**Three-chamber pump for a mass spectrometer**

**Who and why**
- Spectrometer builders need three chambers at three pressures, with no room for three pumps.
- Product: a split-flow turbomolecular pump, one rotor serving three inlets. 600 a year.

**Performance**
- In use: main chamber 1e-7 mbar, middle 1e-4, slot 0.1, with 1 mbar at the outlet.
- Nitrogen speed: at least 180 l/s at the main port and 20 l/s at the slot. The middle chamber's gas load is still open; report the speed reached.
- With no gas load, the slot stays under 0.5 mbar up to 8 mbar at the outlet.
- Runs for months. Routine service on the instrument, at most every three years.
- The user can admit air by hand to stop the rotor.

**Fits to**
- Flat, plain seat under the instrument, 400 × 150 mm. Openings on its centre line, measured from one end:
  - slot 19 × 95 mm at 20.5 mm
  - middle 63 × 99 mm at 96.5 mm
  - main 215 × 99 mm at 274 mm
- M8 studs at 15, 154.5 and 389 mm, in two rows 135 mm apart, reached only from the sides.
- Backing line DN 16 ISO-KF; purge gas G 1/8.
- 24 V supply, 7 A at most; RS-485 control.

**Limits**
- 530 mm long, 210 mm below the seat, 17 kg.

**Environment**
- Room at 5 to 40 °C, in the instrument's air stream (about 25 W/m²K).
- Bake-out to 80 °C.
- Air, nitrogen, helium and solvent traces. No oil vapour in the chambers.

**Design reasoning**

### Three pressures need two ways of pumping

Nitrogen molecules fly about 0.066 mm between collisions at 1 mbar, so 0.66 mm at 0.1 mbar and 0.66 m at 1e-4 mbar. Slanted blades with gaps of a few millimetres suit the main and middle chambers. From the slot to the outlet the gas is too dense for them, so a smooth spinning drum drags it along helical grooves.

Nitrogen at 20 °C reaches an opening at 11.8 l/s per cm². A rotor 104 mm across with blades starting at 54 mm sweeps 62 cm², which 730 l/s reaches; the target of 180 l/s needs a quarter of it caught. At 60,000 rpm the tips run at π × 0.104 × 1000 = 327 m/s, 0.7 of the molecules' mean speed.

### Fitting the stages between fixed ports

Distances run from the slot end of the seat. Between the middle and main throats there are 42.5 mm. Four stages take 35 mm; a fifth of 7 mm would leave no room for the shoulder that ends the stator stack.

Six more stages stand from 34 to 79.5 mm, partly under the middle port. A shelf 12 mm below the sealing face covers 16.5 mm of that port, so the last stages fit beneath it. Gas enters beyond the shelf, through a spacer with three 8 mm posts.

The motor sits inside the drum, within the inner grooved stator. Placed behind the drum it would add its 28 mm to the shaft.

| Choice | Taken | Alternative, and why it loses |
|---|---|---|
| Stages from main to middle | two at 35°, two at 20° | five at 20° also take 35 mm and compress more, but sweep 49 cm² instead of 62 at the inlet |
| Rotor | ten discs shrunk on a shaft | one milled bar: neighbouring discs 4 to 5.5 mm apart block the cutter's way along the axis |
| Stators | half rings slid in from the side | whole rings: the balanced rotor would have to come apart to fit them |
| Inlet-end support | magnet rings | a second oiled ball bearing puts oil in the 1e-7 mbar chamber |
| Drum | carbon-fibre tube | 7075 aluminium grows 0.19 mm in radius and leaves 0.21 mm of a 0.4 mm gap, against 0.2 mm of shaft travel |
| Housing | extrusion | a solid block needs its fins milled along all 400 mm |
| Drive unit | on the side away from the instrument | on the end face it covers the outlet and the oil cover |

Drum growth is density × speed² / stiffness × radius. For aluminium: 2810 × 309² / 71e9 × 49 mm = 0.19 mm. For carbon fibre, at 1600 kg/m³ and 150 GPa: 0.05 mm.

### Holding a rotor at 60,000 rpm

An oiled hybrid 608 bearing in rubber rings carries the motor end, on the outlet side of all the stages. At the inlet end five magnet rings in the hollow shaft head surround five fixed ones, with 0.5 mm between them. Their stiffness is estimated at 90 N/mm, so they carry 90 × 0.2 = 18 N before the shaft meets a dry safety bearing. A lengthwise offset of 0.15 mm preloads the ball bearing with an estimated 30 N.

The drum stands 0.4 mm from the outer webs and 0.25 mm from the inner ones, both more than the 0.2 mm of safety play.

A 35° blade pulls on its root with 2810 × 6283² × (0.052² − 0.027²) / 2 = 110 MPa, so the discs are 7075-T6. Their fit on the shaft is 0.05 mm, at least 0.04 with tolerances; speed and heat take an estimated 0.03.

### Sealing against a plain instrument face

The seat has no grooves, so the pump carries them. Cords of 5.7, 3 and 4.5 mm are squeezed 21, 23 and 22% before metal meets metal. Notches 9 mm wide, open to the sides of a 10 mm flange, let a spanner reach the studs.

### What each piece is made of

| Pieces | Material | Process at 600 a year | What it asks |
|---|---|---|---|
| Housing | 6063-T6 | extrude, mill, bore | bores stepping down from the base end |
| Base | 6061-T6 | mill, turn the seats | straight ways for drills |
| 10 rotor discs | 7075-T6 | turn, five-axis mill | blade gaps open from both faces |
| Drag hub, balance ring, magnet keeper | 7075-T6 | turn, drill | lead-in chamfers |
| 20 stator halves | 5052-H32 | stamp and bend; 12,000 a year in two forms repay their tools | webs between vanes |
| Spacers, end and oil covers, bearing retainer | 6061-T6 | turn, then mill windows and holes | registers, thread reliefs |
| Two drag stators | 6061-T6 | turn, cut the grooves | grooves open at both ends |
| Spider | 6061-T6 | turn, mill | radii between arms |
| Shaft, outlet, vent screw | stainless 304 | turn; grind the shaft's seats | reliefs |
| Magnet carrier, cone nut | stainless 303 | turn | reliefs, flats |
| Two screens | stainless 304 | laser, fold | plain borders |
| Felts | felt | die-cut | flat outlines |
| Drive case; lid | 6061-T6; 5052-H32 | mill; laser | round corners |
| Board | FR4 | etch, place, reflow | parts on one side |

Bought: motor, bearings, magnets, ground carbon tube, porous oil rods, feedthrough, sockets, seals, screws, nuts, shim and stator pin.

### Assembly from the base upwards

1. Heat the discs to 150 °C, chill the shaft and join them. Add drum and magnets, and balance the whole rotor.
2. Fit felt, oil rods, motor stator and drag stators to the base.
3. Insert the rotor. Fit shim, bearing, retainer and the conical nut that feeds oil.
4. Slide in each pair of stator halves and drop a spacer over it. An O-ring on the top spacer, squeezed 0.7 mm, presses the stack.
5. Fit spider and magnet carrier into the housing, lower it over the stack and screw it to the base.
6. Set the magnet offset through the far end, lock it and close the cover.
7. Fit oil cover, outlet, plugs and drive; then screens and port seals.

### Check against the brief

| Target | Verdict |
|---|---|
| Main port 180 l/s | to be tested; estimate 200 with two 35° stages, and the change to one may cost 20 at most |
| Slot 20 l/s, 0.1 mbar | to be tested; estimate 26 l/s |
| Main 1e-7 with middle 1e-4 mbar | missed by the estimate: compression is 1,000, with no margin, so gas from the middle chamber alone makes 1e-4 / 1,000 = 1e-7 mbar. For compression to spare, the second 35° stage must become a 20° one before release (the model still has both at 35°); how much that gains, and what it takes from the 200 l/s, is to be worked out and tested |
| Middle 1e-4 with slot 0.1 mbar | to be tested; needs 1,000, estimate 6,000 |
| Slot under 0.5 mbar at 8 mbar outlet | to be tested; estimate holds to 10 mbar |
| Months of running, service every three years | to be tested; felts change through the rear cover, estimated every four; the bearing's life is still to be worked out |
| Air admitted by hand | met: one turn of a 20 mm screw head; the stopping time is to be tested |
| Seat, studs, DN 16, G 1/8 | met: the face is 400 × 150 mm, with the three openings at the brief's sizes and places; notches at 15, 154.5 and 389 mm hold the studs 2 × (75 − 12 + 4.5) = 135 mm apart; the outlet is DN 16 ISO-KF, the purge port G 1/8 |
| 24 V, 7 A | to be tested: 150 / 24 = 6.25 A, if the firmware still to be written holds the drive to 150 W |
| RS-485 | to be tested; the four-pin socket is wired for it, but the controller's firmware is still to be written |
| 530 mm long | met: 24 + 53 + 400 = 477 mm |
| 210 mm below the seat | met: 190.5 mm over the lid screws |
| 17 kg | met: 15.3 kg |
| Room at 5 to 40 °C | to be tested: 150 W / (25 × 0.34 m²) warms the body by 18 °C |
| Bake-out at 80 °C | missed by the estimate: with all tolerances and both stops used up, the drum can touch the inner stator, which must be turned smaller before release; estimated preload is still 10 N |
| Air, nitrogen, helium, solvent traces | to be tested; the fluoroelastomer seals swell in ketones such as acetone |
| No oil vapour in the chambers | to be tested; all oil lies on the outlet side |

Weak spots I accept:
- The middle port reaches only an estimated 130 l/s. A chamber that needs more wants a longer port.
- In still air the body would warm by an estimated 75 °C and the drive would have to cut its power. Two M4 holes in the base take a fan or water block.

Weak spots I don't accept:
- With all tolerances and both stops used up, the drum comes an estimated 0.24 mm nearer the inner stator, out of 0.25 mm when cold. At 80 °C the aluminium stator grows 48 mm × 23e-6 × 60 = 0.07 mm toward the drum, and speed gives back only 0.05 mm, so they can touch. The inner stator must be turned smaller, and the compression this costs worked out.
- Heating the housing much faster than the shaft can reverse the bearing preload, so bake-out must start slowly; the fastest heating the preload stands is still to be worked out.
- A bearing change means factory work: the bearing comes out at the rear, but the rotor's balance must then be checked again. The brief wants routine service on the instrument, so once the bearing's life is known the buyer must be asked whether this will do; if not, the bearing needs a mounting that keeps the balance.
- The torque of a seized rotor on the studs is not yet worked out, and it could tear the pump off the instrument. Before release it must be worked out, and studs and flange proven by seizing a rotor at full speed on a shielded stand.

design.py (build123d, millimetres) builds the pieces and their assembly, and ends with product, the parts list, where each made piece names the folder of its shop programs. Its other words: bodies: what moves as one, the first standing still; joins: how the copies of a body hold; joints: a tree, each at 0 in the pose drawn; after: joints that move first; holds_by: the pair that keeps a setting, or hand, or load; stops: copies that meet at the end of a range; order: each copy with the way it comes from, and how far; show: about six seconds of the product at work; comes_out: pulls right out; part_of: the larger machine; yearly: how many are made in a year; spec: the ratings, loads, sizes and flows of such a product; harnesses: wires and cables with their ends, holds and runs, cut to length; tolerances: datums, sizes and fits that matter, by piece. Part 1 of 2:

FILE: design.py
"""Three-inlet split-flow turbomolecular pump, lying on its side with the port face toward -y."""
from collections import namedtuple
from itertools import accumulate
from math import cos, hypot, radians, sin, sqrt, tan

from build123d import *
from build123d.topology import SkipClean


# Round pieces are built about z, which becomes the pump's axis x. Their outlines are (diameter, z[, chamfer]).
# Names that end in _X are places along the axis, from the joint between base and housing.

# Housing: an extrusion, given as (y, z) from the axis
LENGTH, HALF, FLANGE, NECK, SHOULDER, EDGE_R = 400, 75, 10, 58.5, 31, 1
FINS = [(HALF, 22), (71, 26), (74, 31), (74, 34.2), (68, 32), (67, 35), (74, 45), (74, 48.3), (63.5, 42), (61, 44.5), (74, 62.5), (74, 65.5), (54.5, 52)]
HOUSING_SIDE = [(FLANGE - HALF, HALF), (FLANGE - HALF, NECK), (NECK - HALF - SHOULDER, NECK), (-SHOULDER, HALF), *[(z, y) for y, z in FINS], *FINS[::-1]]
NOTCH_X, NOTCH_W, NOTCH_DEEP, NOTCH_BEVEL = (15, 154.5, 389), 9, 12, 2.5  # for M8 studs or hexagon bolts, tightened from the side
Port = namedtuple("Port", "x length width r land groove deep cord")
MAIN_PORT = Port(274, 215, 99, 8, 3, 6.8, 4.5, 5.7)
MIDDLE_PORT = Port(96.5, 63, 99, 8, 2, 4, 2.3, 3)  # has a translucent ring in its groove
SLOT_PORT = Port(20.5, 19, 95, 6, 1.5, 5.4, 3.5, 4.5)
SCREEN_DEEP, SCREEN_LEDGE, SHELF_DEEP, SHELF_L = 4, 2, 12, 16.5
Pocket = namedtuple("Pocket", "x length width r deep")
THROAT_W, THROAT_R = MAIN_PORT.width - 2 * SCREEN_LEDGE, 8.5
MOUTHS = [Pocket(*MAIN_PORT[:4], SCREEN_DEEP), Pocket(*MIDDLE_PORT[:4], SCREEN_DEEP), Pocket(*SLOT_PORT[:4], SHELF_DEEP)]
SLOT_THROAT = Pocket(SLOT_PORT.x, SLOT_PORT.length, 79, SLOT_PORT.r, 35)
THROATS = [
    Pocket(MAIN_PORT.x, MAIN_PORT.length - 2 * SCREEN_LEDGE, THROAT_W, THROAT_R, 56),
    Pocket(MIDDLE_PORT.x, MIDDLE_PORT.length - 2 * SCREEN_LEDGE, THROAT_W, THROAT_R, SHELF_DEEP),
    Pocket(MIDDLE_PORT.x + SHELF_L / 2, MIDDLE_PORT.length - 2 * SCREEN_LEDGE - SHELF_L, THROAT_W, THROAT_R, 44),
]
SPIGOT_D, SPIGOT_L, STACK_D, STACK_STOP_X = 120, 8, 116, 164.6
SPIDER_D, SPIDER_STOP_X, END_BORE, COVER_D, COVER_T, COVER_BEVEL = 108, 227.5, 94, 120, 6, 0.4
BORES = [(STACK_D, STACK_STOP_X), (109, 207), (SPIDER_D, SPIDER_STOP_X), (104, 383), (END_BORE, LENGTH)]
CORD, SQUEEZED, CORD_ROOM = 2, 1.5, 2.6  # the small O-rings
GLAND_CORD, GLAND_DEEP, GLAND_W = 3, 2.3, 3.8  # the O-rings of the base and the stator stack
LEAD_IN, SEAL_LEAD, SEAL_ANGLE = 0.8, 3, 20  # for the stator stack, and to ISO 3601-2 for the base's O-ring
HOUSING_IN = [(SPIGOT_D + 2 * SEAL_LEAD * tan(radians(SEAL_ANGLE)), 0), (SPIGOT_D, SEAL_LEAD), (SPIGOT_D, SPIGOT_L + 0.5), (STACK_D, SPIGOT_L + 0.5, LEAD_IN),
              *[(d, to) for (larger, to), (smaller, _) in zip(BORES, BORES[1:]) for d in (larger, smaller)]]
COVER_X = LENGTH - COVER_T
COVER_SEAT = [(END_BORE, COVER_X - SQUEEZED, 0.3), (END_BORE + 2 * CORD_ROOM, COVER_X - SQUEEZED), (END_BORE + 2 * CORD_ROOM, COVER_X),
              (COVER_D, COVER_X), (COVER_D, LENGTH - COVER_BEVEL), (COVER_D + 2 * COVER_BEVEL, LENGTH)]
SLIP, PILOT, BOND = 0.06, 0.03, 0.03  # play on diameter: slip fits, close centring fits, glue gaps
SHRINK, LIGHT_FIT, SLEEVE_SHRINK, SPIDER_SHRINK = 0.05, 0.03, 0.08, 0.09  # interference on diameter

# Screws ISO 4762
Thread = namedtuple("Thread", "d pitch clear head key sink")
M3, M4, M6 = Thread(3, 0.5, 3.4, 5.5, 2.5, 6.5), Thread(4, 0.7, 4.5, 7, 3, 8), Thread(6, 1, 6.6, 10, 5, 11)
SCREW_VENT = 1  # bore of the screws that stand in the vacuum


def polar(r, angle):
    return r * cos(radians(angle)), r * sin(radians(angle))


def circle_of(r, count, start=0):
    return [polar(r, start + k * 360 / count) for k in range(count)]


COVER_SCREWS, COVER_TAP = circle_of(54, 3), 7.2
BASE_SCREWS, BASE_TAP, BASE_SINK = circle_of(68, 4, 45), 14, 15

# End cover: it seals on its face, and lifts off freely once its screws are out
COVER_SPIGOT, COVER_SPIGOT_D = 10, END_BORE - 0.3
COVER_OUT = [(COVER_SPIGOT_D, -COVER_SPIGOT, 1), (COVER_SPIGOT_D, 0), (COVER_D - 0.8, 0, 0.5), (COVER_D - 0.8, COVER_T, 0.3)]

# Blade stages, each a stator and the rotor disc before it
Stage = namedtuple("Stage", "angle rotor_h stator_h root_d")
STEEP, FLAT = Stage(35, 5, 4, 54), Stage(20, 3, 2.5, 68)
ROTOR_D, HUB_D, SHAFT_D, BLADES, BLADE_T, BLADE_EDGE, BLADE_GAP = 104, 29, 16, 24, 0.8, 0.4, 0.75
STATOR_D, STATOR_BORE, STATOR_T, VANES, VANE_WEB, VANE_BEND, SPLIT = 110.8, 32, 0.5, 22, 1.4, 0.5, 0.1
SPACER_BORE, REGISTER_D, REGISTER_L, SKIRT_L = 106, 111, 1, 1.3
LOW_SEAT, HIGH_SEAT = 15, 17  # each group of discs has its own seat and shoulder


def pitch(stage):
    return stage.rotor_h + stage.stator_h + 2 * BLADE_GAP


def stacked(start, stages):
    return list(zip(accumulate(map(pitch, stages), initial=start), stages))


LOW_GROUP_X, HIGH_GROUP_X = 34, 129
LOW_GROUP, HIGH_GROUP = stacked(LOW_GROUP_X, [FLAT] * 5 + [STEEP]), stacked(HIGH_GROUP_X, [FLAT] * 2 + [STEEP] * 2)
STAGES = LOW_GROUP + HIGH_GROUP
WINDOW_X, STACK_TOP_X = LOW_GROUP[-1][0] + pitch(STEEP), HIGH_GROUP[-1][0] + pitch(STEEP)
WINDOW_L, WINDOW_RIM, WINDOW_R, WINDOW_FLOOR = HIGH_GROUP_X - WINDOW_X, 3, 6.5, 25
POSTS, POST_W = 3, 8  # however the window spacer is turned, one post at most stands in the middle port
WINDOWS = [(side * (POST_W + STACK_D / 2) / 2, 0) for side in (-1, 1)]
WINDOW = (STACK_D / 2, WINDOW_L - 2 * WINDOW_RIM, WINDOW_R)

# Three balancing planes with M2 holes: drag hub, balance ring and shaft head. A key reaches the last two through the ports.
TRIM_D, TRIM_PITCH, TRIM_TAP, TRIM_SCREW_L = 2, 0.4, 4.6, 3
BALANCE_L, BALANCE_Z, BALANCE_HOLES, BALANCE_BORE = 7, 5, 8, LOW_SEAT + SHRINK - LIGHT_FIT
HUB_TRIMS = circle_of(19, 12)
HEAD_TRIM_X, HEAD_TRIMS = 175, range(30, 360, 60)

# Drag stages: gas runs down the outside of the sleeve and up its inside. A negative lead is left-handed.
Grooves = namedtuple("Grooves", "crest root starts lead web")
SLEEVE_D, SLEEVE_BORE, SLEEVE_X, SLEEVE_L, FLOOR_X = 100, 97, -19, 50, -22
OUTER_GAP, INNER_GAP = 0.4, 0.25  # at speed the sleeve grows into the outer gap and away from the inner one
OUTER_GROOVES = Grooves(SLEEVE_D + 2 * OUTER_GAP, 107, 8, -128, 2.5)
INNER_GROOVES = Grooves(SLEEVE_BORE - 2 * INNER_GAP, 94.5, 12, 84, 2)  # shallow, to work against the backing pressure
WELL_D, TOWER_D, TOWER_FOOT_D, TOWER_X = 111, 52, 53, 20
OUTER_L, INNER_L = LOW_GROUP_X - FLOOR_X, TOWER_X - FLOOR_X
DRAG_WINDOW, DRAG_WINDOW_D, DRAG_WINDOW_ARC, DRAG_WINDOW_R, DRAG_TURN = (5 - FLOOR_X, 29 - FLOOR_X), 104, 110, 20, 11
DRAG_SCREWS, DRAG_SINK, DRAG_TAP = [polar(41, angle) for angle in (30, 150, 285)], 5, 9.5  # uneven, so that the exhaust holes must meet
KEY_D, KEY_L, KEY_DEEP, KEY_TURN, KEY_NOTCH_W, KEY_NOTCH_DEEP = 3, 10, 7.5, 17, 4, 3  # a pin keeps the outer stator's window at the slot port
KEY_AT = polar(OUTER_GROOVES.root / 2, DRAG_TURN + KEY_TURN)
DRAG_HUB_X, DRAG_HUB_L, HUB_FLANGE_T = 21, 13, 1
HUB_BOSS_D, HUB_RIM_BORE, HUB_WEB, HUB_FILLET = 44, 94, (4.5, 7), 2  # the web meets boss and rim in their middle, so neither tilts at speed
HUB_SEAT_L = SLEEVE_X + SLEEVE_L - DRAG_HUB_X
HUB_RIM_L = HUB_SEAT_L + HUB_FLANGE_T
DRAG_HUB_OUT = [(SLEEVE_BORE + SLEEVE_SHRINK, 0, 0.4), (SLEEVE_BORE + SLEEVE_SHRINK, HUB_SEAT_L), (SLEEVE_D, HUB_SEAT_L), (SLEEVE_D, HUB_RIM_L), (HUB_D, HUB_RIM_L), (HUB_D, DRAG_HUB_L)]
OUTER_OUT = [(WELL_D - 0.3, 0, 0.5), (WELL_D - 0.3, SPIGOT_L + 0.5 - FLOOR_X), (STACK_D - SLIP, SPIGOT_L + 0.5 - FLOOR_X),
             (STACK_D - SLIP, OUTER_L - REGISTER_L), (REGISTER_D - SLIP, OUTER_L - REGISTER_L), (REGISTER_D - SLIP, OUTER_L)]
WEB_BEVEL = SLEEVE_X - FLOOR_X  # trims the outer webs' thin ends beyond the sleeve
OUTER_IN = [(OUTER_GROOVES.crest + 2 * WEB_BEVEL, 0), (OUTER_GROOVES.crest, WEB_BEVEL), (OUTER_GROOVES.crest, OUTER_L)]
INNER_OUT = [(INNER_GROOVES.crest, z, 1.2) for z in (0, INNER_L)]
INNER_IN = [(TOWER_FOOT_D + 1, 0), (TOWER_FOOT_D + 1, SPIGOT_L + 1 - FLOOR_X), (TOWER_D, SPIGOT_L + 1 - FLOOR_X), (TOWER_D, INNER_L)]

# Ball bearing 608 in three rubber rings, its oil supply and the motor
BEARING_X, BEARING_BORE, BEARING_D, BEARING_W, SHIM_T = -36, 8, 22, 7, 0.5
RETAINER_X, RETAINER_D, RETAINER_BORE, FINE = BEARING_X - SQUEEZED, 26, 14, 1  # thread M26 x 1
OIL_X, OIL_THREAD, OIL_FLANGE, OIL_FLANGE_T = -43, 40, 48, 5  # thread M40 x 1
FELT_D, FELT_BORE, FELT_T, FELTS, TAB_W, TAB_GAP = 35, 18, 3, 4, 4, 9.5
RODS, ROD_D, ROD_L, ROD_HOLE = circle_of(16, 8, 22.5), 2.5, 35.8, 2.6  # shut in between the motor and the felts, which they press
CONE_D, CONE_TIP, CONE_L, CONE_FLATS, CONE_FLATS_L = 12, 9, 15, 8, 4  # hexagon for a box spanner
MOTOR_D, MOTOR_BORE, MOTOR_L, MOTOR_ROOM_D, MOTOR_ROOM_X = 44, 22, 28, 40, -25
MOTOR_X, MAGNET_D, MAGNET_BORE, MAGNET_X, MAGNET_L = TOWER_X - MOTOR_L, 20.6, 12, -4, 20
SPANNER_D, SPANNER_DEEP, RETAINER_PINS, OIL_PINS = 2.5, 2.5, circle_of(9.7, 2), circle_of(20.5, 6)
CATCH_D, CATCH_BORE = MOTOR_ROOM_D + 0.6, 14  # felt that takes up the oil behind the bearing and passes it to the rods

# Base: a block with a pad toward the instrument, given as (y, z) from the axis
BASE_L, BASE_FRONT, BASE_CHEEK, BASE_BACK, BASE_BEVEL, BASE_FILLET = 53, 63, 64.5, 76, 40, 11
PAD_H, PAD_W, PAD_L, PAD_R, PAD_STEP, PAD_STEP_L = 2, 119, 51.5, 5, 0.4, 10.5
BASE_SIDE = [(BASE_CHEEK - HALF - SHOULDER, BASE_CHEEK), (-SHOULDER, HALF), (BASE_BACK - BASE_BEVEL, HALF), (BASE_BACK, HALF - BASE_BEVEL)]
BASE_OUT = [(SPIGOT_D - PILOT, 0), (SPIGOT_D - PILOT, SPIGOT_L, 0.3), (TOWER_D - PILOT, SPIGOT_L), (TOWER_D - PILOT, TOWER_X, 0.5)]
BASE_GLAND = (SPIGOT_D - 2 * GLAND_DEEP, SEAL_LEAD, SEAL_LEAD + GLAND_W)
SEAT_D, SEAT_X = BEARING_D + 0.2, BEARING_X + BEARING_W + SQUEEZED
BASE_REAR = [(OIL_THREAD + 2 * CORD_ROOM, -BASE_L), (OIL_THREAD + 2 * CORD_ROOM, SQUEEZED - BASE_L), (OIL_THREAD, SQUEEZED - BASE_L), (OIL_THREAD, OIL_X),
             (RETAINER_D, OIL_X), (RETAINER_D, RETAINER_X), (SEAT_D, RETAINER_X, 0.5), (SEAT_D, SEAT_X), (16, SEAT_X)]
BASE_MOTOR = [(16, MOTOR_ROOM_X), (MOTOR_ROOM_D, MOTOR_ROOM_X), (MOTOR_ROOM_D, MOTOR_X), (MOTOR_D, MOTOR_X), (MOTOR_D, TOWER_X, 0.5)]
BASE_GROOVES = [(OIL_THREAD + 0.4, OIL_X - 2, OIL_X), (RETAINER_D + 0.4, RETAINER_X - 2, RETAINER_X),
                (BEARING_D + 2 * SQUEEZED, BEARING_X + (BEARING_W - CORD_ROOM) / 2, BEARING_X + (BEARING_W + CORD_ROOM) / 2)]
OUTLET_AT, OUTLET_THREAD, OUTLET_PITCH, EXHAUST_D, PORT_TAP = (0, 39), 18, 1.5, 12, 15
VENT_AT, PURGE_AT, G18, G18_PITCH, G18_TAP, BLEED_D = (0, -50), (50, 0), 9.728, 0.907, 14, 4  # ports G 1/8
PURGE_D = round(G18 - G18_PITCH, 1)  # the purge port's core hole runs on into the leads' passage
LEADS_X, LEADS_D, LEADS_END, FEED_SCREWS, FEED_TAP = FLOOR_X - 7.5, 11, 20, (-13, 13), 6.5
BAY_D, BAY_L, BAY_Y = 20, 10, 14.5  # a bay in the motor room's wall takes the leads past the catch felt
FEED_L, FEED_W, FEED_T, PIN_PITCH, PIN_L = 36, 20, 3, 3, 6
PHASE_PINS, SENSOR_PINS = [(-1, k * PIN_PITCH) for k in (1, 0, -1)], [(2, k * PIN_PITCH / 2) for k in (1, -1)]
COOLER_SCREWS, COOLER_TAP = [(-45, z) for z in (-20, 20)], 9.5  # M4, for a water block or a fan under high gas load

# Oil cover, from the base's end face
OIL_COVER_L, CUP_FLOOR = OIL_X + BASE_L - 0.5, OIL_X + BASE_L - FELTS * FELT_T
OIL_OUT = [(OIL_FLANGE, -OIL_FLANGE_T, 0.5), (OIL_FLANGE, 0), (OIL_THREAD, 0), (OIL_THREAD, OIL_COVER_L, 0.7)]
OIL_RELIEF = (OIL_THREAD - 1.5, 0, 2)

# Outlet DN 16 ISO-KF, from the base's end face
KF_RIM, KF_RIM_T, KF_RECESS, KF_RECESS_L, KF_TUBE, KF_TAPER = 30, 3, 17.2, 2.5, 20, 15
OUTLET_L, OUTLET_STUB, COLLAR_D, COLLAR_L, COLLAR_FLATS = 24, 12, 27, 5, 24
OUTLET_OUT = [(OUTLET_THREAD, -OUTLET_STUB, 1), (OUTLET_THREAD, 0), (COLLAR_D, 0), (COLLAR_D, COLLAR_L), (KF_TUBE, COLLAR_L),
              (KF_TUBE, OUTLET_L - KF_RIM_T - (KF_RIM - KF_TUBE) / 2 * tan(radians(KF_TAPER))), (KF_RIM, OUTLET_L - KF_RIM_T), (KF_RIM, OUTLET_L)]
OUTLET_IN = [(EXHAUST_D, -OUTLET_STUB), (EXHAUST_D, OUTLET_L - KF_RECESS_L), (KF_RECESS, OUTLET_L - KF_RECESS_L), (KF_RECESS, OUTLET_L)]
OUTLET_RELIEF = (OUTLET_THREAD - 2.2, -3, 0)

# Vent screw G 1/8 with a knurled head: one turn lifts it off its ring, and air enters along the flat
VENT_L, VENT_HEAD, VENT_HEAD_L, VENT_FLAT, VENT_RING = 12, 20, 10, 4.2, 10
VENT_RECESS = VENT_RING + 2 * CORD - 0.3  # pinches the ring, which stays when the screw is out
VENT_OUT = [(G18, -VENT_L, 0.6), (G18, 0), (VENT_HEAD, 0, 0.5), (VENT_HEAD, VENT_HEAD_L, 0.5)]
VENT_RELIEF = (8.3, -2, 0)

# Shaft, with the magnet bearing in its hollow head
HEAD_D, HEAD_X, TAIL_X, JOURNAL_X = 23, 221, -47, BEARING_X + BEARING_W + SHIM_T
RINGS, RING_L, ROTOR_RING, FIXED_RING = 5, 3, (20, 14), (13, 7)
RINGS_X, MAGNET_OFFSET = HEAD_X - (RINGS + 1) * RING_L, 0.15  # like poles face each other; the offset preloads the ball bearing with 30 N, and with 10 N at 80 C
SAFETY_X, SAFETY_BORE, SAFETY_D, SAFETY_W, SAFETY_GAP, SAFETY_SEAT = 191, 4, 9, 4, 0.2, 4.006  # bearing 684 on an m5 seat
LOW_STOP_X, RINGS_BORE = WINDOW_X + BALANCE_L, ROTOR_RING[0] - LIGHT_FIT
SHAFT_OUT = [(M6.d, TAIL_X, 0.7), (M6.d, BEARING_X + 0.5), (BEARING_BORE, BEARING_X + 0.5, 0.3), (BEARING_BORE, JOURNAL_X), (MAGNET_BORE - BOND, JOURNAL_X),
             (MAGNET_BORE - BOND, MAGNET_X + MAGNET_L), (LOW_SEAT + SHRINK, MAGNET_X + MAGNET_L, 0.5), (LOW_SEAT + SHRINK, LOW_STOP_X), (SHAFT_D, LOW_STOP_X),
             (SHAFT_D, HIGH_GROUP_X - 2), (HIGH_SEAT + SHRINK, HIGH_GROUP_X), (HIGH_SEAT + SHRINK, STACK_TOP_X), (HEAD_D, STACK_TOP_X), (HEAD_D, HEAD_X)]
SHAFT_IN = [(SAFETY_D + 2 * SAFETY_GAP, SAFETY_X - 2), (SAFETY_D + 2 * SAFETY_GAP, SAFETY_X + SAFETY_W), (ROTOR_RING[1], SAFETY_X + SAFETY_W),
            (ROTOR_RING[1], RINGS_X), (RINGS_BORE, RINGS_X), (RINGS_BORE, HEAD_X, 0.3)]
TAIL_KEY, TAIL_KEY_L, TAIL_HOLE_L, CENTRE_D = 3, 3.5, 4.5, 3.9  # a hexagon key holds the shaft through the cone nut
TAIL_IN = [(CENTRE_D, TAIL_X), (TAIL_KEY, TAIL_X + (CENTRE_D - TAIL_KEY) * sqrt(3) / 2), (TAIL_KEY, TAIL_X + TAIL_HOLE_L), (0, TAIL_X + TAIL_HOLE_L)]
SHAFT_RELIEF = (4.6, BEARING_X - 1.5, BEARING_X + 0.5)

# Spider: three arms on curved feet, from its face toward the rotor
SPIDER_L, FOOT_L, FOOT_BORE, FOOT_ARC, ARM_W, ARM_R, SPIDER_HUB = 16, 8.5, 98, 40, 8, 4.5, 30
SPIDER_X, DISH, PILOT_L, CARRIER_THREAD, CARRIER_PITCH = SPIDER_STOP_X - FOOT_L, 3, 5, 8, 0.75
SPIDER_OUT = [(SPIDER_D + SPIDER_SHRINK, 0), (SPIDER_D + SPIDER_SHRINK, FOOT_L, 0.5), (92, FOOT_L), (82, SPIDER_L)]
SPIDER_IN = [(50, 0), (42, DISH), (FIXED_RING[0], DISH), (FIXED_RING[0], DISH + PILOT_L), (CARRIER_THREAD, DISH + PILOT_L), (CARRIER_THREAD, SPIDER_L)]

# Magnet carrier, from its tip
SEAT_Z, STOP_Z, PILOT_Z = RINGS_X + 0.5 - SAFETY_X, HEAD_X - RING_L - SAFETY_X, SPIDER_X + DISH + PILOT_L - 1 - SAFETY_X
CARRIER_L, SLOT_W, SLOT_DEEP = SPIDER_X + SPIDER_L + 4.5 - SAFETY_X, 1.5, 2
CARRIER_OUT = [(SAFETY_SEAT, 0, 0.3), (SAFETY_SEAT, SAFETY_W), (M6.d, SAFETY_W, 0.5), (M6.d, SEAT_Z), (FIXED_RING[1] - SLIP, SEAT_Z), (FIXED_RING[1] - SLIP, STOP_Z),
               (FIXED_RING[0] - PILOT, STOP_Z), (FIXED_RING[0] - PILOT, PILOT_Z, 0.4), (CARRIER_THREAD, PILOT_Z), (CARRIER_THREAD, CARRIER_L, 0.5)]
CARRIER_RELIEFS = [(4.6, SEAT_Z - 1.6, SEAT_Z), (7, PILOT_Z, PILOT_Z + 1.2)]

# Screens: honeycomb sheet whose folded edges spring against the port's walls
CELL, CELL_WEB, SCREEN_T, SCREEN_BEND, SCREEN_RIM, SCREEN_CORNER, SCREEN_GRIP = 4.4, 0.4, 0.3, 0.4, 3.5, 18, 0.04
SCREEN_SPLAY = 5  # degrees by which the edges stand open before fitting

# Drive unit, from the middle of its floor: x along the pump, z away from it
CASE_L, CASE_W, CASE_H, CASE_WALL, CASE_FLOOR, CASE_R, CASE_INNER_R, LID_T = 140, 110, 34.5, 3, 4, 3, 12, 2
CASE_X, VOLTS, WATTS, RPM = CASE_L / 2 - BASE_L, 24, 150, 60000
CASE_SCREWS, CASE_TAP = [(x, y) for x in (-42, -8) for y in (-29, 29)], 9.5
LID_SCREWS, LID_TAP = [(i * (CASE_L / 2 - 4), j * (CASE_W / 2 - 4)) for i in (-1, 1) for j in (-1, 1)], 7
BOARD_L, BOARD_W, BOARD_T, BOARD_R, BOARD_AT, BOSS_D, BOSS_Z, BOSS_TAP = 74, 96, 1.6, 6, 22, 8, 9, 5.3
BOARD_HOLES = [(i * (BOARD_L / 2 - 5), j * (BOARD_W / 2 - 13)) for i in (-1, 1) for j in (-1, 1)]
Socket = namedtuple("Socket", "y d pins pins_r")
SUPPLY, REMOTE = Socket(15, 20, 2, 5.5), Socket(-15, 16, 4, 3.5)
SOCKET_Z, SOCKET_PLAY, SOCKET_RIM, SOCKET_TAIL, SOCKET_CUP, SOCKET_NUT_T = 20, 0.2, 3, 8, 4, 3


def corners(outline):
    """An outline as (radius, z) points, with its chamfers cut."""
    points = []
    for k, (d, z, *size) in enumerate(outline):
        if not size:
            points.append((d / 2, z))
            continue
        for d1, z1, *_ in (outline[k - 1], outline[(k + 1) % len(outline)]):
            share = size[0] / hypot((d1 - d) / 2, z1 - z)
            points.append(((d + (d1 - d) * share) / 2, z + (z1 - z) * share))
    return points


def turned(outside, inside=None, grooves=()):
    """A body of revolution; grooves on its outside are (root diameter, from, to)."""
    inside = inside or [(0, outside[0][1]), (0, outside[-1][1])]
    with BuildPart() as body:
        with BuildSketch(Plane.XZ):
            Polygon(*corners(outside + inside[::-1]), align=None)
            for d, low, high in grooves:
                with Locations((d / 2, low)):
                    Rectangle(HALF, high - low, align=Align.MIN, mode=Mode.SUBTRACT)
        revolve(axis=Axis.Z)
    return body.part


def plain(d, length, *bevel):
    return [(d, 0, *bevel), (d, length, *bevel)]


def ring(d, bore, length, *bevel):
    return turned(plain(d, length, *bevel), plain(bore, length, *bevel))


def holes(plane, places, d, depth):
    """Cylinders that reach from a plane into the metal behind it."""
    with BuildPart() as pins:
        with BuildSketch(plane):
            with Locations(*places):
                Circle(d / 2)
        extrude(amount=-depth)
    return pins.part


def tapped(plane, places, d, lead, depth):
    """Blind threads, with the tap drill's hole three pitches deeper."""
    return holes(plane, places, d, depth) + holes(plane, places, round(d - lead, 1), depth + 3 * lead)


def hexagon(flats, low, high):
    with BuildPart() as prism:
        with BuildSketch(Plane.XY.offset(low)):
            RegularPolygon(flats / 2, 6, major_radius=False, rotation=30)
        extrude(amount=high - low)
    return prism.part


def mirrored(half):
    return half + [(y, -z) for y, z in half[::-1]]


PORT_FACE = Plane.XZ.offset(HALF)


def around(port, offset):
    """Length, width and corner radius of the outline that runs round a port's mouth."""
    return port.length + 2 * offset, port.width + 2 * offset, port.r + offset


def extrusion(stock=0):
    """The housing's section, with stock on the sealing face."""
    with BuildSketch() as section:
        Polygon(*mirrored([(-HALF - stock, HALF), *HOUSING_SIDE])[::-1], align=None)
        fillet(section.vertices().sort_by(Axis.X)[2:], EDGE_R)
    return section.sketch


def make_housing():
    with BuildPart() as housing:
        with BuildSketch(Plane.YZ):
            add(extrusion())
        extrude(amount=LENGTH)
        with Locations(Plane.YZ.rotated((180, 0, 0))):
            add(turned(HOUSING_IN + COVER_SEAT), mode=Mode.SUBTRACT)
        for pocket in (*MOUTHS, *THROATS, SLOT_THROAT):
            with BuildSketch(PORT_FACE):
                with Locations((pocket.x, 0)):
                    RectangleRounded(*around(pocket, 0))
            extrude(amount=-pocket.deep, mode=Mode.SUBTRACT)
        for port in (MAIN_PORT, MIDDLE_PORT, SLOT_PORT):
            with BuildSketch(PORT_FACE):
                with Locations((port.x, 0)):
                    RectangleRounded(*around(port, port.land + port.groove))
                    RectangleRounded(*around(port, port.land), mode=Mode.SUBTRACT)
            extrude(amount=-port.deep, mode=Mode.SUBTRACT)
        with BuildSketch(PORT_FACE):
            with Locations(*[(x, side * HALF) for x in NOTCH_X for side in (-1, 1)]):
                SlotOverall(2 * NOTCH_DEEP, NOTCH_W, rotation=90)
                RegularPolygon(NOTCH_W / 2 + NOTCH_BEVEL, 4)
        extrude(amount=-FLANGE, mode=Mode.SUBTRACT)
        add(tapped(Plane.ZY, BASE_SCREWS, M6.d, M6.pitch, BASE_TAP), mode=Mode.SUBTRACT)
        add(tapped(Plane.YZ.offset(COVER_X), COVER_SCREWS, M4.d, M4.pitch, COVER_TAP), mode=Mode.SUBTRACT)
    return housing.part


def make_end_cover():
    with BuildPart() as cover:
        add(turned(COVER_OUT))
        with Locations(*[(x, y, COVER_T) for x, y in COVER_SCREWS]):
            CounterBoreHole(M4.clear / 2, M4.sink / 2, M4.d)
    return cover.part


def base_outline(front):
    with BuildSketch() as outline:
        Polygon(*mirrored([(-front, BASE_CHEEK), *BASE_SIDE])[::-1], align=None)
        fillet(outline.vertices().group_by(Axis.X)[1], BASE_FILLET)
    return outline.sketch


def make_base():
    front, back = Plane.ZY.offset(BASE_FRONT), Plane.YZ.offset(BASE_BACK)
    rear = Plane.YX.offset(BASE_L)  # places on it are (y, x)
    with BuildPart() as base:
        extrude(base_outline(BASE_FRONT), amount=-BASE_L)
        with BuildSketch(front) as pad:
            Rectangle(PAD_L, PAD_W, align=(Align.MAX, Align.CENTER))
            fillet(pad.vertices().group_by(Axis.X)[0], PAD_R)
        extrude(amount=PAD_H)
        with BuildSketch(front):
            Rectangle(PAD_STEP_L, PAD_W, align=(Align.MAX, Align.CENTER))
        extrude(amount=PAD_H + PAD_STEP)
        add(turned(BASE_OUT, grooves=[BASE_GLAND]))
        with Locations((0, 0, FLOOR_X)):  # well for the drag stages
            add(ring(WELL_D, TOWER_FOOT_D, SPIGOT_L - FLOOR_X), mode=Mode.SUBTRACT)
        add(turned(BASE_REAR + BASE_MOTOR + [(TOWER_D, TOWER_X), (TOWER_D, TOWER_X + 1)]), mode=Mode.SUBTRACT)
        for d, low, high in BASE_GROOVES:
            add(turned([(d, low), (d, high)]), mode=Mode.SUBTRACT)
        with Locations(rear):
            with Locations(*BASE_SCREWS):
                CounterBoreHole(M6.clear / 2, M6.sink / 2, BASE_SINK)
            with Locations(OUTLET_AT[::-1]):
                CounterBoreHole(EXHAUST_D / 2, OUTLET_THREAD / 2 + CORD_ROOM, SQUEEZED)
        for bore in (
            tapped(rear, [OUTLET_AT[::-1]], OUTLET_THREAD, OUTLET_PITCH, PORT_TAP),
            tapped(rear, [VENT_AT[::-1], PURGE_AT[::-1]], G18, G18_PITCH, G18_TAP),
            holes(rear, [VENT_AT[::-1], PURGE_AT[::-1]], VENT_RECESS, SQUEEZED),
            tapped(rear, [at[::-1] for at in COOLER_SCREWS], M4.d, M4.pitch, COOLER_TAP),
            holes(rear, [VENT_AT[::-1]], BLEED_D, BASE_L + FLOOR_X),  # vent gas enters between the drag stages
            holes(rear, [PURGE_AT[::-1]], PURGE_D, BASE_L + LEADS_X),  # purge gas follows the leads to motor and bearing
            holes(Plane.XY.offset(MOTOR_ROOM_X), RODS, ROD_HOLE, MOTOR_ROOM_X - OIL_X),
            tapped(Plane.XY.offset(FLOOR_X), DRAG_SCREWS, M4.d, M4.pitch, DRAG_TAP),
            holes(Plane.XY.offset(FLOOR_X), [KEY_AT], KEY_D, KEY_DEEP),
            holes(Plane.XY.offset(MOTOR_ROOM_X + BAY_L), [(BAY_Y, 0)], BAY_D, BAY_L),
            holes(back, [(0, LEADS_X)], LEADS_D, BASE_BACK - LEADS_END),
            holes(back, [(0, LEADS_X)], LEADS_D + 2 * CORD_ROOM, SQUEEZED),
            tapped(back, [(y, LEADS_X) for y in FEED_SCREWS], M3.d, M3.pitch, FEED_TAP),
            tapped(back, [(y, x) for x, y in CASE_SCREWS], M4.d, M4.pitch, CASE_TAP),
        ):
            add(bore, mode=Mode.SUBTRACT)
    return base.part


def make_shaft():
    with BuildPart() as shaft:
        add(turned(SHAFT_OUT, [*TAIL_IN, (0, SHAFT_IN[0][1]), *SHAFT_IN], [SHAFT_RELIEF]))
        add(hexagon(TAIL_KEY, TAIL_X, TAIL_X + TAIL_KEY_L), mode=Mode.SUBTRACT)
        hole = tapped(Plane.YZ.offset(HEAD_D / 2), [(0, HEAD_TRIM_X)], TRIM_D, TRIM_PITCH, TRIM_TAP)
        with Locations(*[Rot(Z=turn) for turn in HEAD_TRIMS]):
            add(hole, mode=Mode.SUBTRACT)
    return shaft.part


def disc_outline(stage, d=ROTOR_D):
    low, high = stage.stator_h + BLADE_GAP, pitch(stage) - BLADE_GAP
    return [(HUB_D, 0), (HUB_D, low), (d, low), (d, high), (HUB_D, high), (HUB_D, pitch(stage))]


def rotor_disc(stage, bore):
    """Right-handed blades: turning about +z, they drive the gas toward -z."""
    middle = pitch(stage) - BLADE_GAP - stage.rotor_h / 2
    chord = (stage.rotor_h + (BLADE_T - 2 * BLADE_EDGE) * cos(radians(stage.angle))) / sin(radians(stage.angle))
    with BuildPart() as blade:
        with BuildSketch(Plane.YZ.offset(stage.root_d / 2 - 1)):
            with Locations((0, middle)):
                Rectangle(chord, BLADE_T, rotation=stage.angle)
        extrude(amount=ROTOR_D / 2)
        add(turned(disc_outline(stage)), mode=Mode.INTERSECT)
    with BuildPart() as disc:
        add(turned(disc_outline(stage, stage.root_d), plain(bore, pitch(stage), 0.5)))
        with PolarLocations(0, BLADES):
            add(blade.part)
    return disc.part


def make_steep_rotor_disc():
    return rotor_disc(STEEP, LOW_SEAT)


def make_flat_rotor_disc():
    return rotor_disc(FLAT, LOW_SEAT)


def make_upper_steep_rotor_disc():
    return rotor_disc(STEEP, HIGH_SEAT)


def make_upper_flat_rotor_disc():
    return rotor_disc(FLAT, HIGH_SEAT)


VANE_STEP = 178 / VANES
VANE_TURNS = [2 + k * VANE_STEP for k in range(VANES)]


def vane_flat(stage):
    """A vane before it is bent up: lanced on three sides, with its root along x."""
    inner, outer = stage.root_d / 2, ROTOR_D / 2
    return [(outer, 0), *[(r, r * tan(radians(VANE_STEP)) - VANE_WEB) for r in (outer, inner)], (inner, 0)]


def vane_allowance(stage):
    return radians(stage.angle) * (VANE_BEND + 0.38 * STATOR_T)


def stator_half(stage):
    """Left-handed vanes, bent up from a half ring of sheet."""
    root = Axis((0, 0, STATOR_T + VANE_BEND), (-1, 0, 0))
    with BuildPart() as vane:
        with BuildSketch(Plane(Face(Wire.make_rect(1, 1)).rotate(root, stage.angle).center(), (1, 0, 0), (0, *polar(1, 90 - stage.angle)))):
            Polygon(*[(x, -max(y - vane_allowance(stage), 0)) for x, y in vane_flat(stage)[::-1]], align=None)
        extrude(amount=STATOR_T)
        with BuildSketch(Plane.XZ):
            with Locations((stage.root_d / 2, 0)):
                Rectangle((ROTOR_D - stage.root_d) / 2, STATOR_T, align=Align.MIN)
        revolve(axis=root, revolution_arc=stage.angle)
    places = [Rot(Z=-turn) for turn in VANE_TURNS]
    with BuildPart() as half:
        with BuildSketch():
            Circle(STATOR_D / 2)
            Circle(STATOR_BORE / 2, mode=Mode.SUBTRACT)
            split(bisect_by=Plane.XZ.offset(SPLIT))
            with Locations(*places):
                Polygon(*[(x, -y) for x, y in vane_flat(stage)[::-1]], align=None, mode=Mode.SUBTRACT)
        extrude(amount=STATOR_T)
        with Locations(*places):
            add(vane.part)
    return half.part


def make_steep_stator_half():
    return stator_half(STEEP)


def make_flat_stator_half():
    return stator_half(FLAT)


def spacer_outlines(length, skirt=SKIRT_L, neck_d=REGISTER_D - SLIP, neck_l=REGISTER_L):
    """The skirt closes round a stator's rim and centres on the ring below."""
    outside = [(STACK_D - SLIP, -skirt), (STACK_D - SLIP, length - neck_l), (neck_d, length - neck_l), (neck_d, length, 0.2)]
    return outside, [(REGISTER_D, -skirt, 0.2), (REGISTER_D, 0), (SPACER_BORE, 0), (SPACER_BORE, length)]


TOP_SPACER_L = STACK_STOP_X + 0.4 - HIGH_GROUP[-1][0] - STATOR_T  # its neck carries the O-ring that presses the stack, and passes the housing's shoulder
TOP_SPACER = spacer_outlines(TOP_SPACER_L, neck_d=STACK_D - 2 * GLAND_W, neck_l=GLAND_DEEP + 0.4)


def make_top_spacer():
    return turned(*TOP_SPACER)


def make_steep_spacer():
    return turned(*spacer_outlines(pitch(STEEP) - STATOR_T))


def make_flat_spacer():
    return turned(*spacer_outlines(pitch(FLAT) - STATOR_T))


def make_window_spacer():
    with BuildPart() as spacer:
        add(turned(*spacer_outlines(WINDOW_L, SKIRT_L - STATOR_T)))
        for place in PolarLocations(WINDOW_FLOOR, POSTS).local_locations:
            with BuildSketch(Plane(place * Pos(Z=WINDOW_L / 2) * Location(Plane.YZ))):
                with Locations(*WINDOWS):
                    RectangleRounded(*WINDOW)
            extrude(amount=STACK_D / 2, mode=Mode.SUBTRACT)
    return spacer.part


def webs(grooves, length):
    """The helical webs of a drag stator, with stock on their crests; the first starts on +x."""
    inner, outer = sorted((grooves.crest / 2, grooves.root / 2))
    half = 180 * grooves.web / abs(grooves.lead)
    with BuildSketch() as section:
        Polygon(polar(inner - 0.5, -half), polar(outer + 0.8, -half), polar(outer + 0.8, half), polar(inner - 0.5, half), align=None)
    web = Solid.extrude_linear_with_rotation(section.face(), (0, 0, 0), (0, 0, length), 360 * length / grooves.lead)
    return [place * web for place in PolarLocations(0, grooves.starts)]


def make_outer_drag_stator():
    with BuildPart() as stator:
        add(turned(OUTER_OUT, plain(OUTER_GROOVES.root, OUTER_L)))
        add(webs(OUTER_GROOVES, OUTER_L))
        add(turned(OUTER_IN), mode=Mode.SUBTRACT)
        with BuildSketch(Plane.XY.offset(DRAG_WINDOW[0])):  # the window lays the grooves open and leaves the webs standing
            with BuildLine(mode=Mode.PRIVATE):
                arc = CenterArc((0, 0), DRAG_WINDOW_D / 2 + DRAG_WINDOW_R, 180 - DRAG_TURN - DRAG_WINDOW_ARC / 2, DRAG_WINDOW_ARC)
            SlotArc(arc, 2 * DRAG_WINDOW_R)
        extrude(amount=DRAG_WINDOW[1] - DRAG_WINDOW[0], mode=Mode.SUBTRACT)
        with PolarLocations(OUTER_GROOVES.root / 2, 1, KEY_TURN):
            Box(WELL_D - OUTER_GROOVES.root, KEY_NOTCH_W, 2 * KEY_NOTCH_DEEP, mode=Mode.SUBTRACT)
    return stator.part


def make_inner_drag_stator():
    with BuildPart() as stator:
        add(turned(plain(INNER_GROOVES.root, INNER_L), INNER_IN))
        add(webs(INNER_GROOVES, INNER_L))
        add(turned(INNER_OUT), mode=Mode.INTERSECT)
        with Locations(*[(x, y, INNER_L) for x, y in DRAG_SCREWS]):
            CounterBoreHole(M4.clear / 2, M4.sink / 2, DRAG_SINK)
        with Locations(OUTLET_AT):
            Hole(EXHAUST_D / 2)
    return stator.part


def make_drag_hub():
    with BuildPart() as hub:
        add(turned(DRAG_HUB_OUT, plain(LOW_SEAT, DRAG_HUB_L, 0.5)))
        with BuildSketch(Plane.XZ):
            with Locations((HUB_BOSS_D / 2, HUB_WEB[0] - DRAG_HUB_L), (HUB_BOSS_D / 2, HUB_WEB[1])):
                RectangleRounded((HUB_RIM_BORE - HUB_BOSS_D) / 2, DRAG_HUB_L, HUB_FILLET, align=Align.MIN)
        revolve(axis=Axis.Z, mode=Mode.SUBTRACT)
        add(tapped(Plane.YX, HUB_TRIMS, TRIM_D, TRIM_PITCH, TRIM_TAP), mode=Mode.SUBTRACT)
    return hub.part


def make_balance_ring():
    with BuildPart() as collar:
        add(ring(HUB_D, BALANCE_BORE, BALANCE_L, 0.2))
        with Locations((0, 0, BALANCE_Z)), PolarLocations(HUB_D / 2, BALANCE_HOLES):
            Cylinder(TRIM_D / 2, SHAFT_D, rotation=(0, 90, 0), mode=Mode.SUBTRACT)
    return collar.part


def make_magnet_keeper():
    return ring(RINGS_BORE + SHRINK, ROTOR_RING[1] + 1, RING_L, 0.2)


def spider_plan():
    with BuildSketch() as plan:
        Circle(SPIDER_D / 2 + 1)
        Circle(FOOT_BORE / 2, mode=Mode.SUBTRACT)
        Circle(SPIDER_HUB / 2)
        with PolarLocations(0, 3):
            Rectangle(SPIDER_D / 2, ARM_W, align=(Align.MIN, Align.CENTER))
        fillet([v for wire in plan.face().inner_wires() for edge in wire.edges().filter_by(GeomType.LINE) for v in edge.vertices()], ARM_R)
        with PolarLocations(0, 3):
            Polygon(*[polar(r, FOOT_ARC / 2) for r in (SPIDER_HUB, SPIDER_D)], *[polar(r, 120 - FOOT_ARC / 2) for r in (SPIDER_D, SPIDER_HUB)], align=None, mode=Mode.SUBTRACT)
    return plan.sketch


def make_spider():
    with BuildPart() as spider:
        add(turned(SPIDER_OUT, SPIDER_IN))
        extrude(spider_plan(), amount=SPIDER_L, mode=Mode.INTERSECT)
    return spider.part


def make_magnet_carrier():
    with BuildPart() as carrier:
        add(turned(CARRIER_OUT, grooves=CARRIER_RELIEFS))
        with Locations((0, 0, CARRIER_L)):  # a screwdriver sets the magnets' offset here
            Box(2 * CARRIER_THREAD, SLOT_W, 2 * SLOT_DEEP, mode=Mode.SUBTRACT)
    return carrier.part


def make_cone_nut():
    with BuildPart() as nut:
        add(turned([(CONE_TIP, 0), (CONE_D, CONE_L)], plain(M6.d, CONE_L)))
        with PolarLocations(CONE_FLATS / 2, 6):
            Box(CONE_D, CONE_D, CONE_FLATS_L, align=(Align.MIN, Align.CENTER, Align.MIN), mode=Mode.SUBTRACT)
    return nut.part


def make_bearing_retainer():
    with BuildPart() as retainer:
        add(turned(plain(RETAINER_D, RETAINER_X - OIL_X, 0.6), plain(RETAINER_BORE, RETAINER_X - OIL_X)))
        add(holes(Plane.XY.offset(SPANNER_DEEP), RETAINER_PINS, SPANNER_D, SPANNER_DEEP), mode=Mode.SUBTRACT)
    return retainer.part


def make_oil_cover():
    with BuildPart() as cover:
        add(turned(OIL_OUT, [(0, -OIL_FLANGE_T), (0, CUP_FLOOR), (FELT_D, CUP_FLOOR), (FELT_D, OIL_COVER_L)], [OIL_RELIEF]))
        add(holes(Plane.XY.offset(SPANNER_DEEP - OIL_FLANGE_T), OIL_PINS, SPANNER_D, SPANNER_DEEP), mode=Mode.SUBTRACT)
    return cover.part


def make_oil_felt():
    return ring(FELT_D, FELT_BORE, FELT_T)


def make_wiper_felt():
    with BuildPart() as felt:
        add(make_oil_felt())
        with PolarLocations(TAB_GAP / 2, 2):  # tabs that wipe the cone nut
            Box(FELT_BORE / 2, TAB_W, FELT_T, align=(Align.MIN, Align.CENTER, Align.MIN))
    return felt.part


def make_catch_felt():
    with BuildPart() as felt:
        add(ring(CATCH_D, CATCH_BORE, FELT_T))
        with Locations(*RODS):
            Hole(ROD_D / 2)
    return felt.part


def make_outlet():
    with BuildPart() as outlet:
        add(turned(OUTLET_OUT, OUTLET_IN, [OUTLET_RELIEF]))
        with PolarLocations(COLLAR_FLATS / 2, 6):
            Box(COLLAR_D, COLLAR_D, COLLAR_L, align=(Align.MIN, Align.CENTER, Align.MIN), mode=Mode.SUBTRACT)
    return outlet.part


def make_vent_screw():
    with BuildPart() as screw:
        add(turned(VENT_OUT, grooves=[VENT_RELIEF]))
        with Locations((VENT_FLAT, 0, -1)):
            Box(G18, G18, VENT_L, align=(Align.MIN, Align.CENTER, Align.MAX), mode=Mode.SUBTRACT)
    return screw.part


SCREEN_INSET = SCREEN_BEND + SCREEN_T - SCREEN_GRIP  # from the port's wall to the start of the folds


def cell_rows(port):
    """Each row of the honeycomb as (x of its first cell, y, number of cells)."""
    step, most = CELL * sqrt(3) / 2, int((port.length - 2 * SCREEN_LEDGE) / CELL)
    last = int((port.width / 2 - SCREEN_LEDGE) / step)
    counts = {k: most - (2 if abs(k) == last else k % 2) for k in range(-last, last + 1)}
    return [(-(count - 1) * CELL / 2, k * step, count) for k, count in counts.items()]


def screen_edges(port):
    """Each folded edge as (direction, distance of its fold from the middle, length)."""
    sides = zip((0, 90, 180, 270), (port.length, port.width) * 2, (port.width, port.length) * 2)
    return [(turn, across / 2 - SCREEN_INSET, along - 2 * SCREEN_CORNER) for turn, across, along in sides]


def screen(port):
    with BuildSketch() as cell:
        RegularPolygon((CELL - CELL_WEB) / 2, 6, major_radius=False, rotation=90)
    with BuildSketch() as blank:
        RectangleRounded(*around(port, -SCREEN_INSET))
    with BuildSketch() as fold:
        with Locations((0, SCREEN_BEND + SCREEN_T)):
            Circle(SCREEN_BEND + SCREEN_T)
            Circle(SCREEN_BEND, mode=Mode.SUBTRACT)
            Rectangle(SCREEN_RIM, SCREEN_RIM, align=(Align.MIN, Align.MAX), mode=Mode.INTERSECT)
        with Locations((SCREEN_BEND, SCREEN_BEND + SCREEN_T)):
            Rectangle(SCREEN_T, SCREEN_RIM - SCREEN_BEND - SCREEN_T, align=Align.MIN)
    cells = [Pos(x + k * CELL, y) * cell.wire() for x, y, count in cell_rows(port) for k in range(count)]
    with BuildPart() as mesh, SkipClean():
        for turn, distance, length in screen_edges(port):
            with BuildSketch(Plane.XZ.rotated((0, 0, turn))):
                with Locations((distance, 0)):
                    add(fold.sketch)
            extrude(amount=length / 2, both=True)
        extrude(Face(blank.wire(), cells), amount=SCREEN_T, dir=(0, 0, 1), clean=False)
    return mesh.part


def make_main_screen():
    return screen(MAIN_PORT)


def make_middle_screen():
    return screen(MIDDLE_PORT)


BOSSES = [(BOARD_AT + x, y) for x, y in BOARD_HOLES]
CASE_HOLES = [(x - CASE_X, y) for x, y in CASE_SCREWS]
FEED_WINDOW = Pocket(LEADS_X - CASE_X, FEED_W + 2, FEED_L + 2, 6, CASE_FLOOR)


def make_drive_case():
    with BuildPart() as case:
        with BuildSketch():
            RectangleRounded(CASE_L, CASE_W, CASE_R)
            with Locations((FEED_WINDOW.x, 0)):
                RectangleRounded(*around(FEED_WINDOW, 0), mode=Mode.SUBTRACT)
            with Locations(*CASE_HOLES):
                Circle(M4.clear / 2, mode=Mode.SUBTRACT)
        extrude(amount=CASE_H)
        with BuildSketch(Plane.XY.offset(CASE_FLOOR)):
            RectangleRounded(CASE_L - 2 * CASE_WALL, CASE_W - 2 * CASE_WALL, CASE_INNER_R)
        extrude(amount=CASE_H, mode=Mode.SUBTRACT)
        add(holes(Plane.XY.offset(BOSS_Z), BOSSES, BOSS_D, BOSS_Z - CASE_FLOOR))
        add(tapped(Plane.XY.offset(BOSS_Z), BOSSES, M3.d, M3.pitch, BOSS_TAP), mode=Mode.SUBTRACT)
        add(tapped(Plane.XY.offset(CASE_H), LID_SCREWS, M3.d, M3.pitch, LID_TAP), mode=Mode.SUBTRACT)
        for socket in (SUPPLY, REMOTE):
            add(holes(Plane.ZY.offset(CASE_L / 2), [(SOCKET_Z, socket.y)], socket.d + SOCKET_PLAY, CASE_WALL), mode=Mode.SUBTRACT)
    return case.part


def plate(length, width, r, thickness, places, d):
    with BuildPart() as sheet:
        with BuildSketch():
            RectangleRounded(length, width, r)
            with Locations(*places):
                Circle(d / 2, mode=Mode.SUBTRACT)
        extrude(amount=thickness)
    return sheet.part


def make_drive_lid():
    return plate(CASE_L, CASE_W, CASE_R, LID_T, LID_SCREWS, M3.clear)


def make_drive_board():
    return plate(BOARD_L, BOARD_W, BOARD_R, BOARD_T, BOARD_HOLES, 3.2)


# Bought parts
def socket_screw(outline, key, depth, vent=0):
    tip, top = outline[0][1], outline[-1][1]
    with BuildPart() as screw:
        add(turned(outline, [(vent, tip), (vent, top)]))
        add(hexagon(key, top - depth, top), mode=Mode.SUBTRACT)
    return screw.part


def cap_screw(size, length, vent=0):
    return socket_screw([(size.d, -length, 0.12 * size.d), (size.d, 0), (size.head, 0), (size.head, size.d, 0.1 * size.d)], size.key, 0.55 * size.d, vent)


def make_drag_sleeve():
    return turned(plain(SLEEVE_D, SLEEVE_L), plain(SLEEVE_BORE, SLEEVE_L, 0.4))


def hex_nut(d, flats, height):
    with BuildPart() as nut:
        with BuildSketch():
            RegularPolygon(flats / 2, 6, major_radius=False)
            Circle(d / 2, mode=Mode.SUBTRACT)
        extrude(amount=height)
    return nut.part


def o_ring(bore, cord=CORD):
    with BuildPart() as seal:
        Torus((bore + cord) / 2, cord / 2)
    return seal.part

def port_seal(port):
    """An O-ring, stretched round the inner wall of its groove."""
    with BuildSketch() as line:
        RectangleRounded(*around(port, port.land + port.cord / 2 - 0.1))
    with BuildPart() as seal:
        with BuildSketch(Plane(line.wire() @ 0, z_dir=line.wire() % 0)):
            Circle(port.cord / 2)
        sweep(path=line.wire())
    return seal.part


def make_feedthrough():
    with BuildPart() as header:
        with BuildSketch():
            SlotOverall(FEED_L, FEED_W, rotation=90)
            with Locations(*[(0, y) for y in FEED_SCREWS]):
                Circle(M3.clear / 2, mode=Mode.SUBTRACT)
        extrude(amount=FEED_T)
        add(turned([(LEADS_D - 0.2, -FEED_T), (LEADS_D - 0.2, 0)]))
        with Locations(*PHASE_PINS, *SENSOR_PINS):
            Cylinder(0.75, 2 * PIN_L)
    return header.part


def panel_socket(size):
    d, flange, bore = size.d, size.d + SOCKET_RIM, size.d - SOCKET_RIM
    with BuildPart() as socket:
        add(turned([(d, -SOCKET_TAIL), (d, 0), (flange, 0), (flange, 2), (d, 2), (d, 8)], [(0, -SOCKET_TAIL), (0, 0), (bore, 0), (bore, 8)]))
        add(holes(Plane.XY.offset(6), circle_of(size.pins_r, size.pins, 90), 1.5, 6 + SOCKET_TAIL + SOCKET_CUP))
    return socket.part


def on_axis(x, at=(0, 0), turn=0, back=False):
    """The place of a round piece at x; back turns it to face the motor end."""
    return Pos(x, at[0], HALF + at[1]) * Location(Plane.YZ) * Rot(Z=turn) * Rot(X=180 * back)


def on_face(port, depth):
    return Pos(port.x, depth - HALF, HALF) * Location(Plane.XZ)


def in_case(x, y, z):
    return Pos(CASE_X + x, BASE_BACK + z, HALF - y) * Rot(X=-90)


def in_wall(y, inward=0):
    return in_case(inward - CASE_L / 2, y, SOCKET_Z) * Rot(Y=-90)


def places_of(stage, group=STAGES):
    return [x for x, kind in group if kind is stage]


if __name__ == "__main__":
    steep_half, flat_half = make_steep_stator_half(), make_flat_stator_half()
    flat_disc, upper_steep_disc, upper_flat_disc = make_flat_rotor_disc(), make_upper_steep_rotor_disc(), make_upper_flat_rotor_disc()
    balance_screw = socket_screw([(TRIM_D, -TRIM_SCREW_L, 0.24), (TRIM_D, 0)], 0.9, 1.2)
    assembly = Compound(children=[
        Location((0, 0, HALF)) * make_housing(),  # Housing-1
        on_axis(COVER_X) * make_end_cover(),  # End cover-1
        on_axis(COVER_X - SQUEEZED / 2) * o_ring(93.5),  # Cover seal-1
        *[on_axis(LENGTH - M4.d, at) * cap_screw(M4, 8) for at in COVER_SCREWS],  # Cover screw
        on_face(MAIN_PORT, MAIN_PORT.deep - MAIN_PORT.cord / 2) * port_seal(MAIN_PORT),  # Main port seal-1
        on_face(MIDDLE_PORT, MIDDLE_PORT.deep - MIDDLE_PORT.cord / 2) * port_seal(MIDDLE_PORT),  # Middle port seal-1
        on_face(SLOT_PORT, SLOT_PORT.deep - SLOT_PORT.cord / 2) * port_seal(SLOT_PORT),  # Slot port seal-1
        on_face(MAIN_PORT, SCREEN_DEEP) * make_main_screen(),  # Main screen-1
        on_face(MIDDLE_PORT, SCREEN_DEEP) * make_middle_screen(),  # Middle screen-1
        on_axis(0) * make_base(),  # Base-1
        on_axis(BASE_GLAND[1] + GLAND_W / 2) * o_ring(115, GLAND_CORD),  # Base seal-1
        *[on_axis(BASE_SINK - BASE_L, at, back=True) * cap_screw(M6, 50) for at in BASE_SCREWS],  # Base screw
        on_axis(0) * make_shaft(),  # Shaft-1
        *[on_axis(x) * make_steep_rotor_disc() for x in places_of(STEEP, LOW_GROUP)],  # Steep rotor disc
        *[on_axis(x) * flat_disc for x in places_of(FLAT, LOW_GROUP)],  # Flat rotor disc
        *[on_axis(x) * upper_steep_disc for x in places_of(STEEP, HIGH_GROUP)],  # Upper steep rotor disc
        *[on_axis(x) * upper_flat_disc for x in places_of(FLAT, HIGH_GROUP)],  # Upper flat rotor disc
        on_axis(WINDOW_X) * make_balance_ring(),  # Balance ring-1
        on_axis(DRAG_HUB_X + 0.5, HUB_TRIMS[0], back=True) * balance_screw,  # Balance screw-1
        on_axis(WINDOW_X + BALANCE_Z) * Pos(X=(LOW_SEAT + SHRINK) / 2 + TRIM_SCREW_L) * Rot(Y=90) * balance_screw,  # Balance screw-2
        on_axis(HEAD_TRIM_X, turn=HEAD_TRIMS[2]) * Pos(X=HEAD_D / 2 - 0.5) * Rot(Y=90) * balance_screw,  # Balance screw-3
        on_axis(DRAG_HUB_X) * make_drag_hub(),  # Drag hub-1
        on_axis(SLEEVE_X) * make_drag_sleeve(),  # Drag sleeve-1
        *[on_axis(x, turn=turn) * steep_half for x in places_of(STEEP) for turn in (0, 180)],  # Steep stator half
        *[on_axis(x, turn=turn) * flat_half for x in places_of(FLAT) for turn in (0, 180)],  # Flat stator half
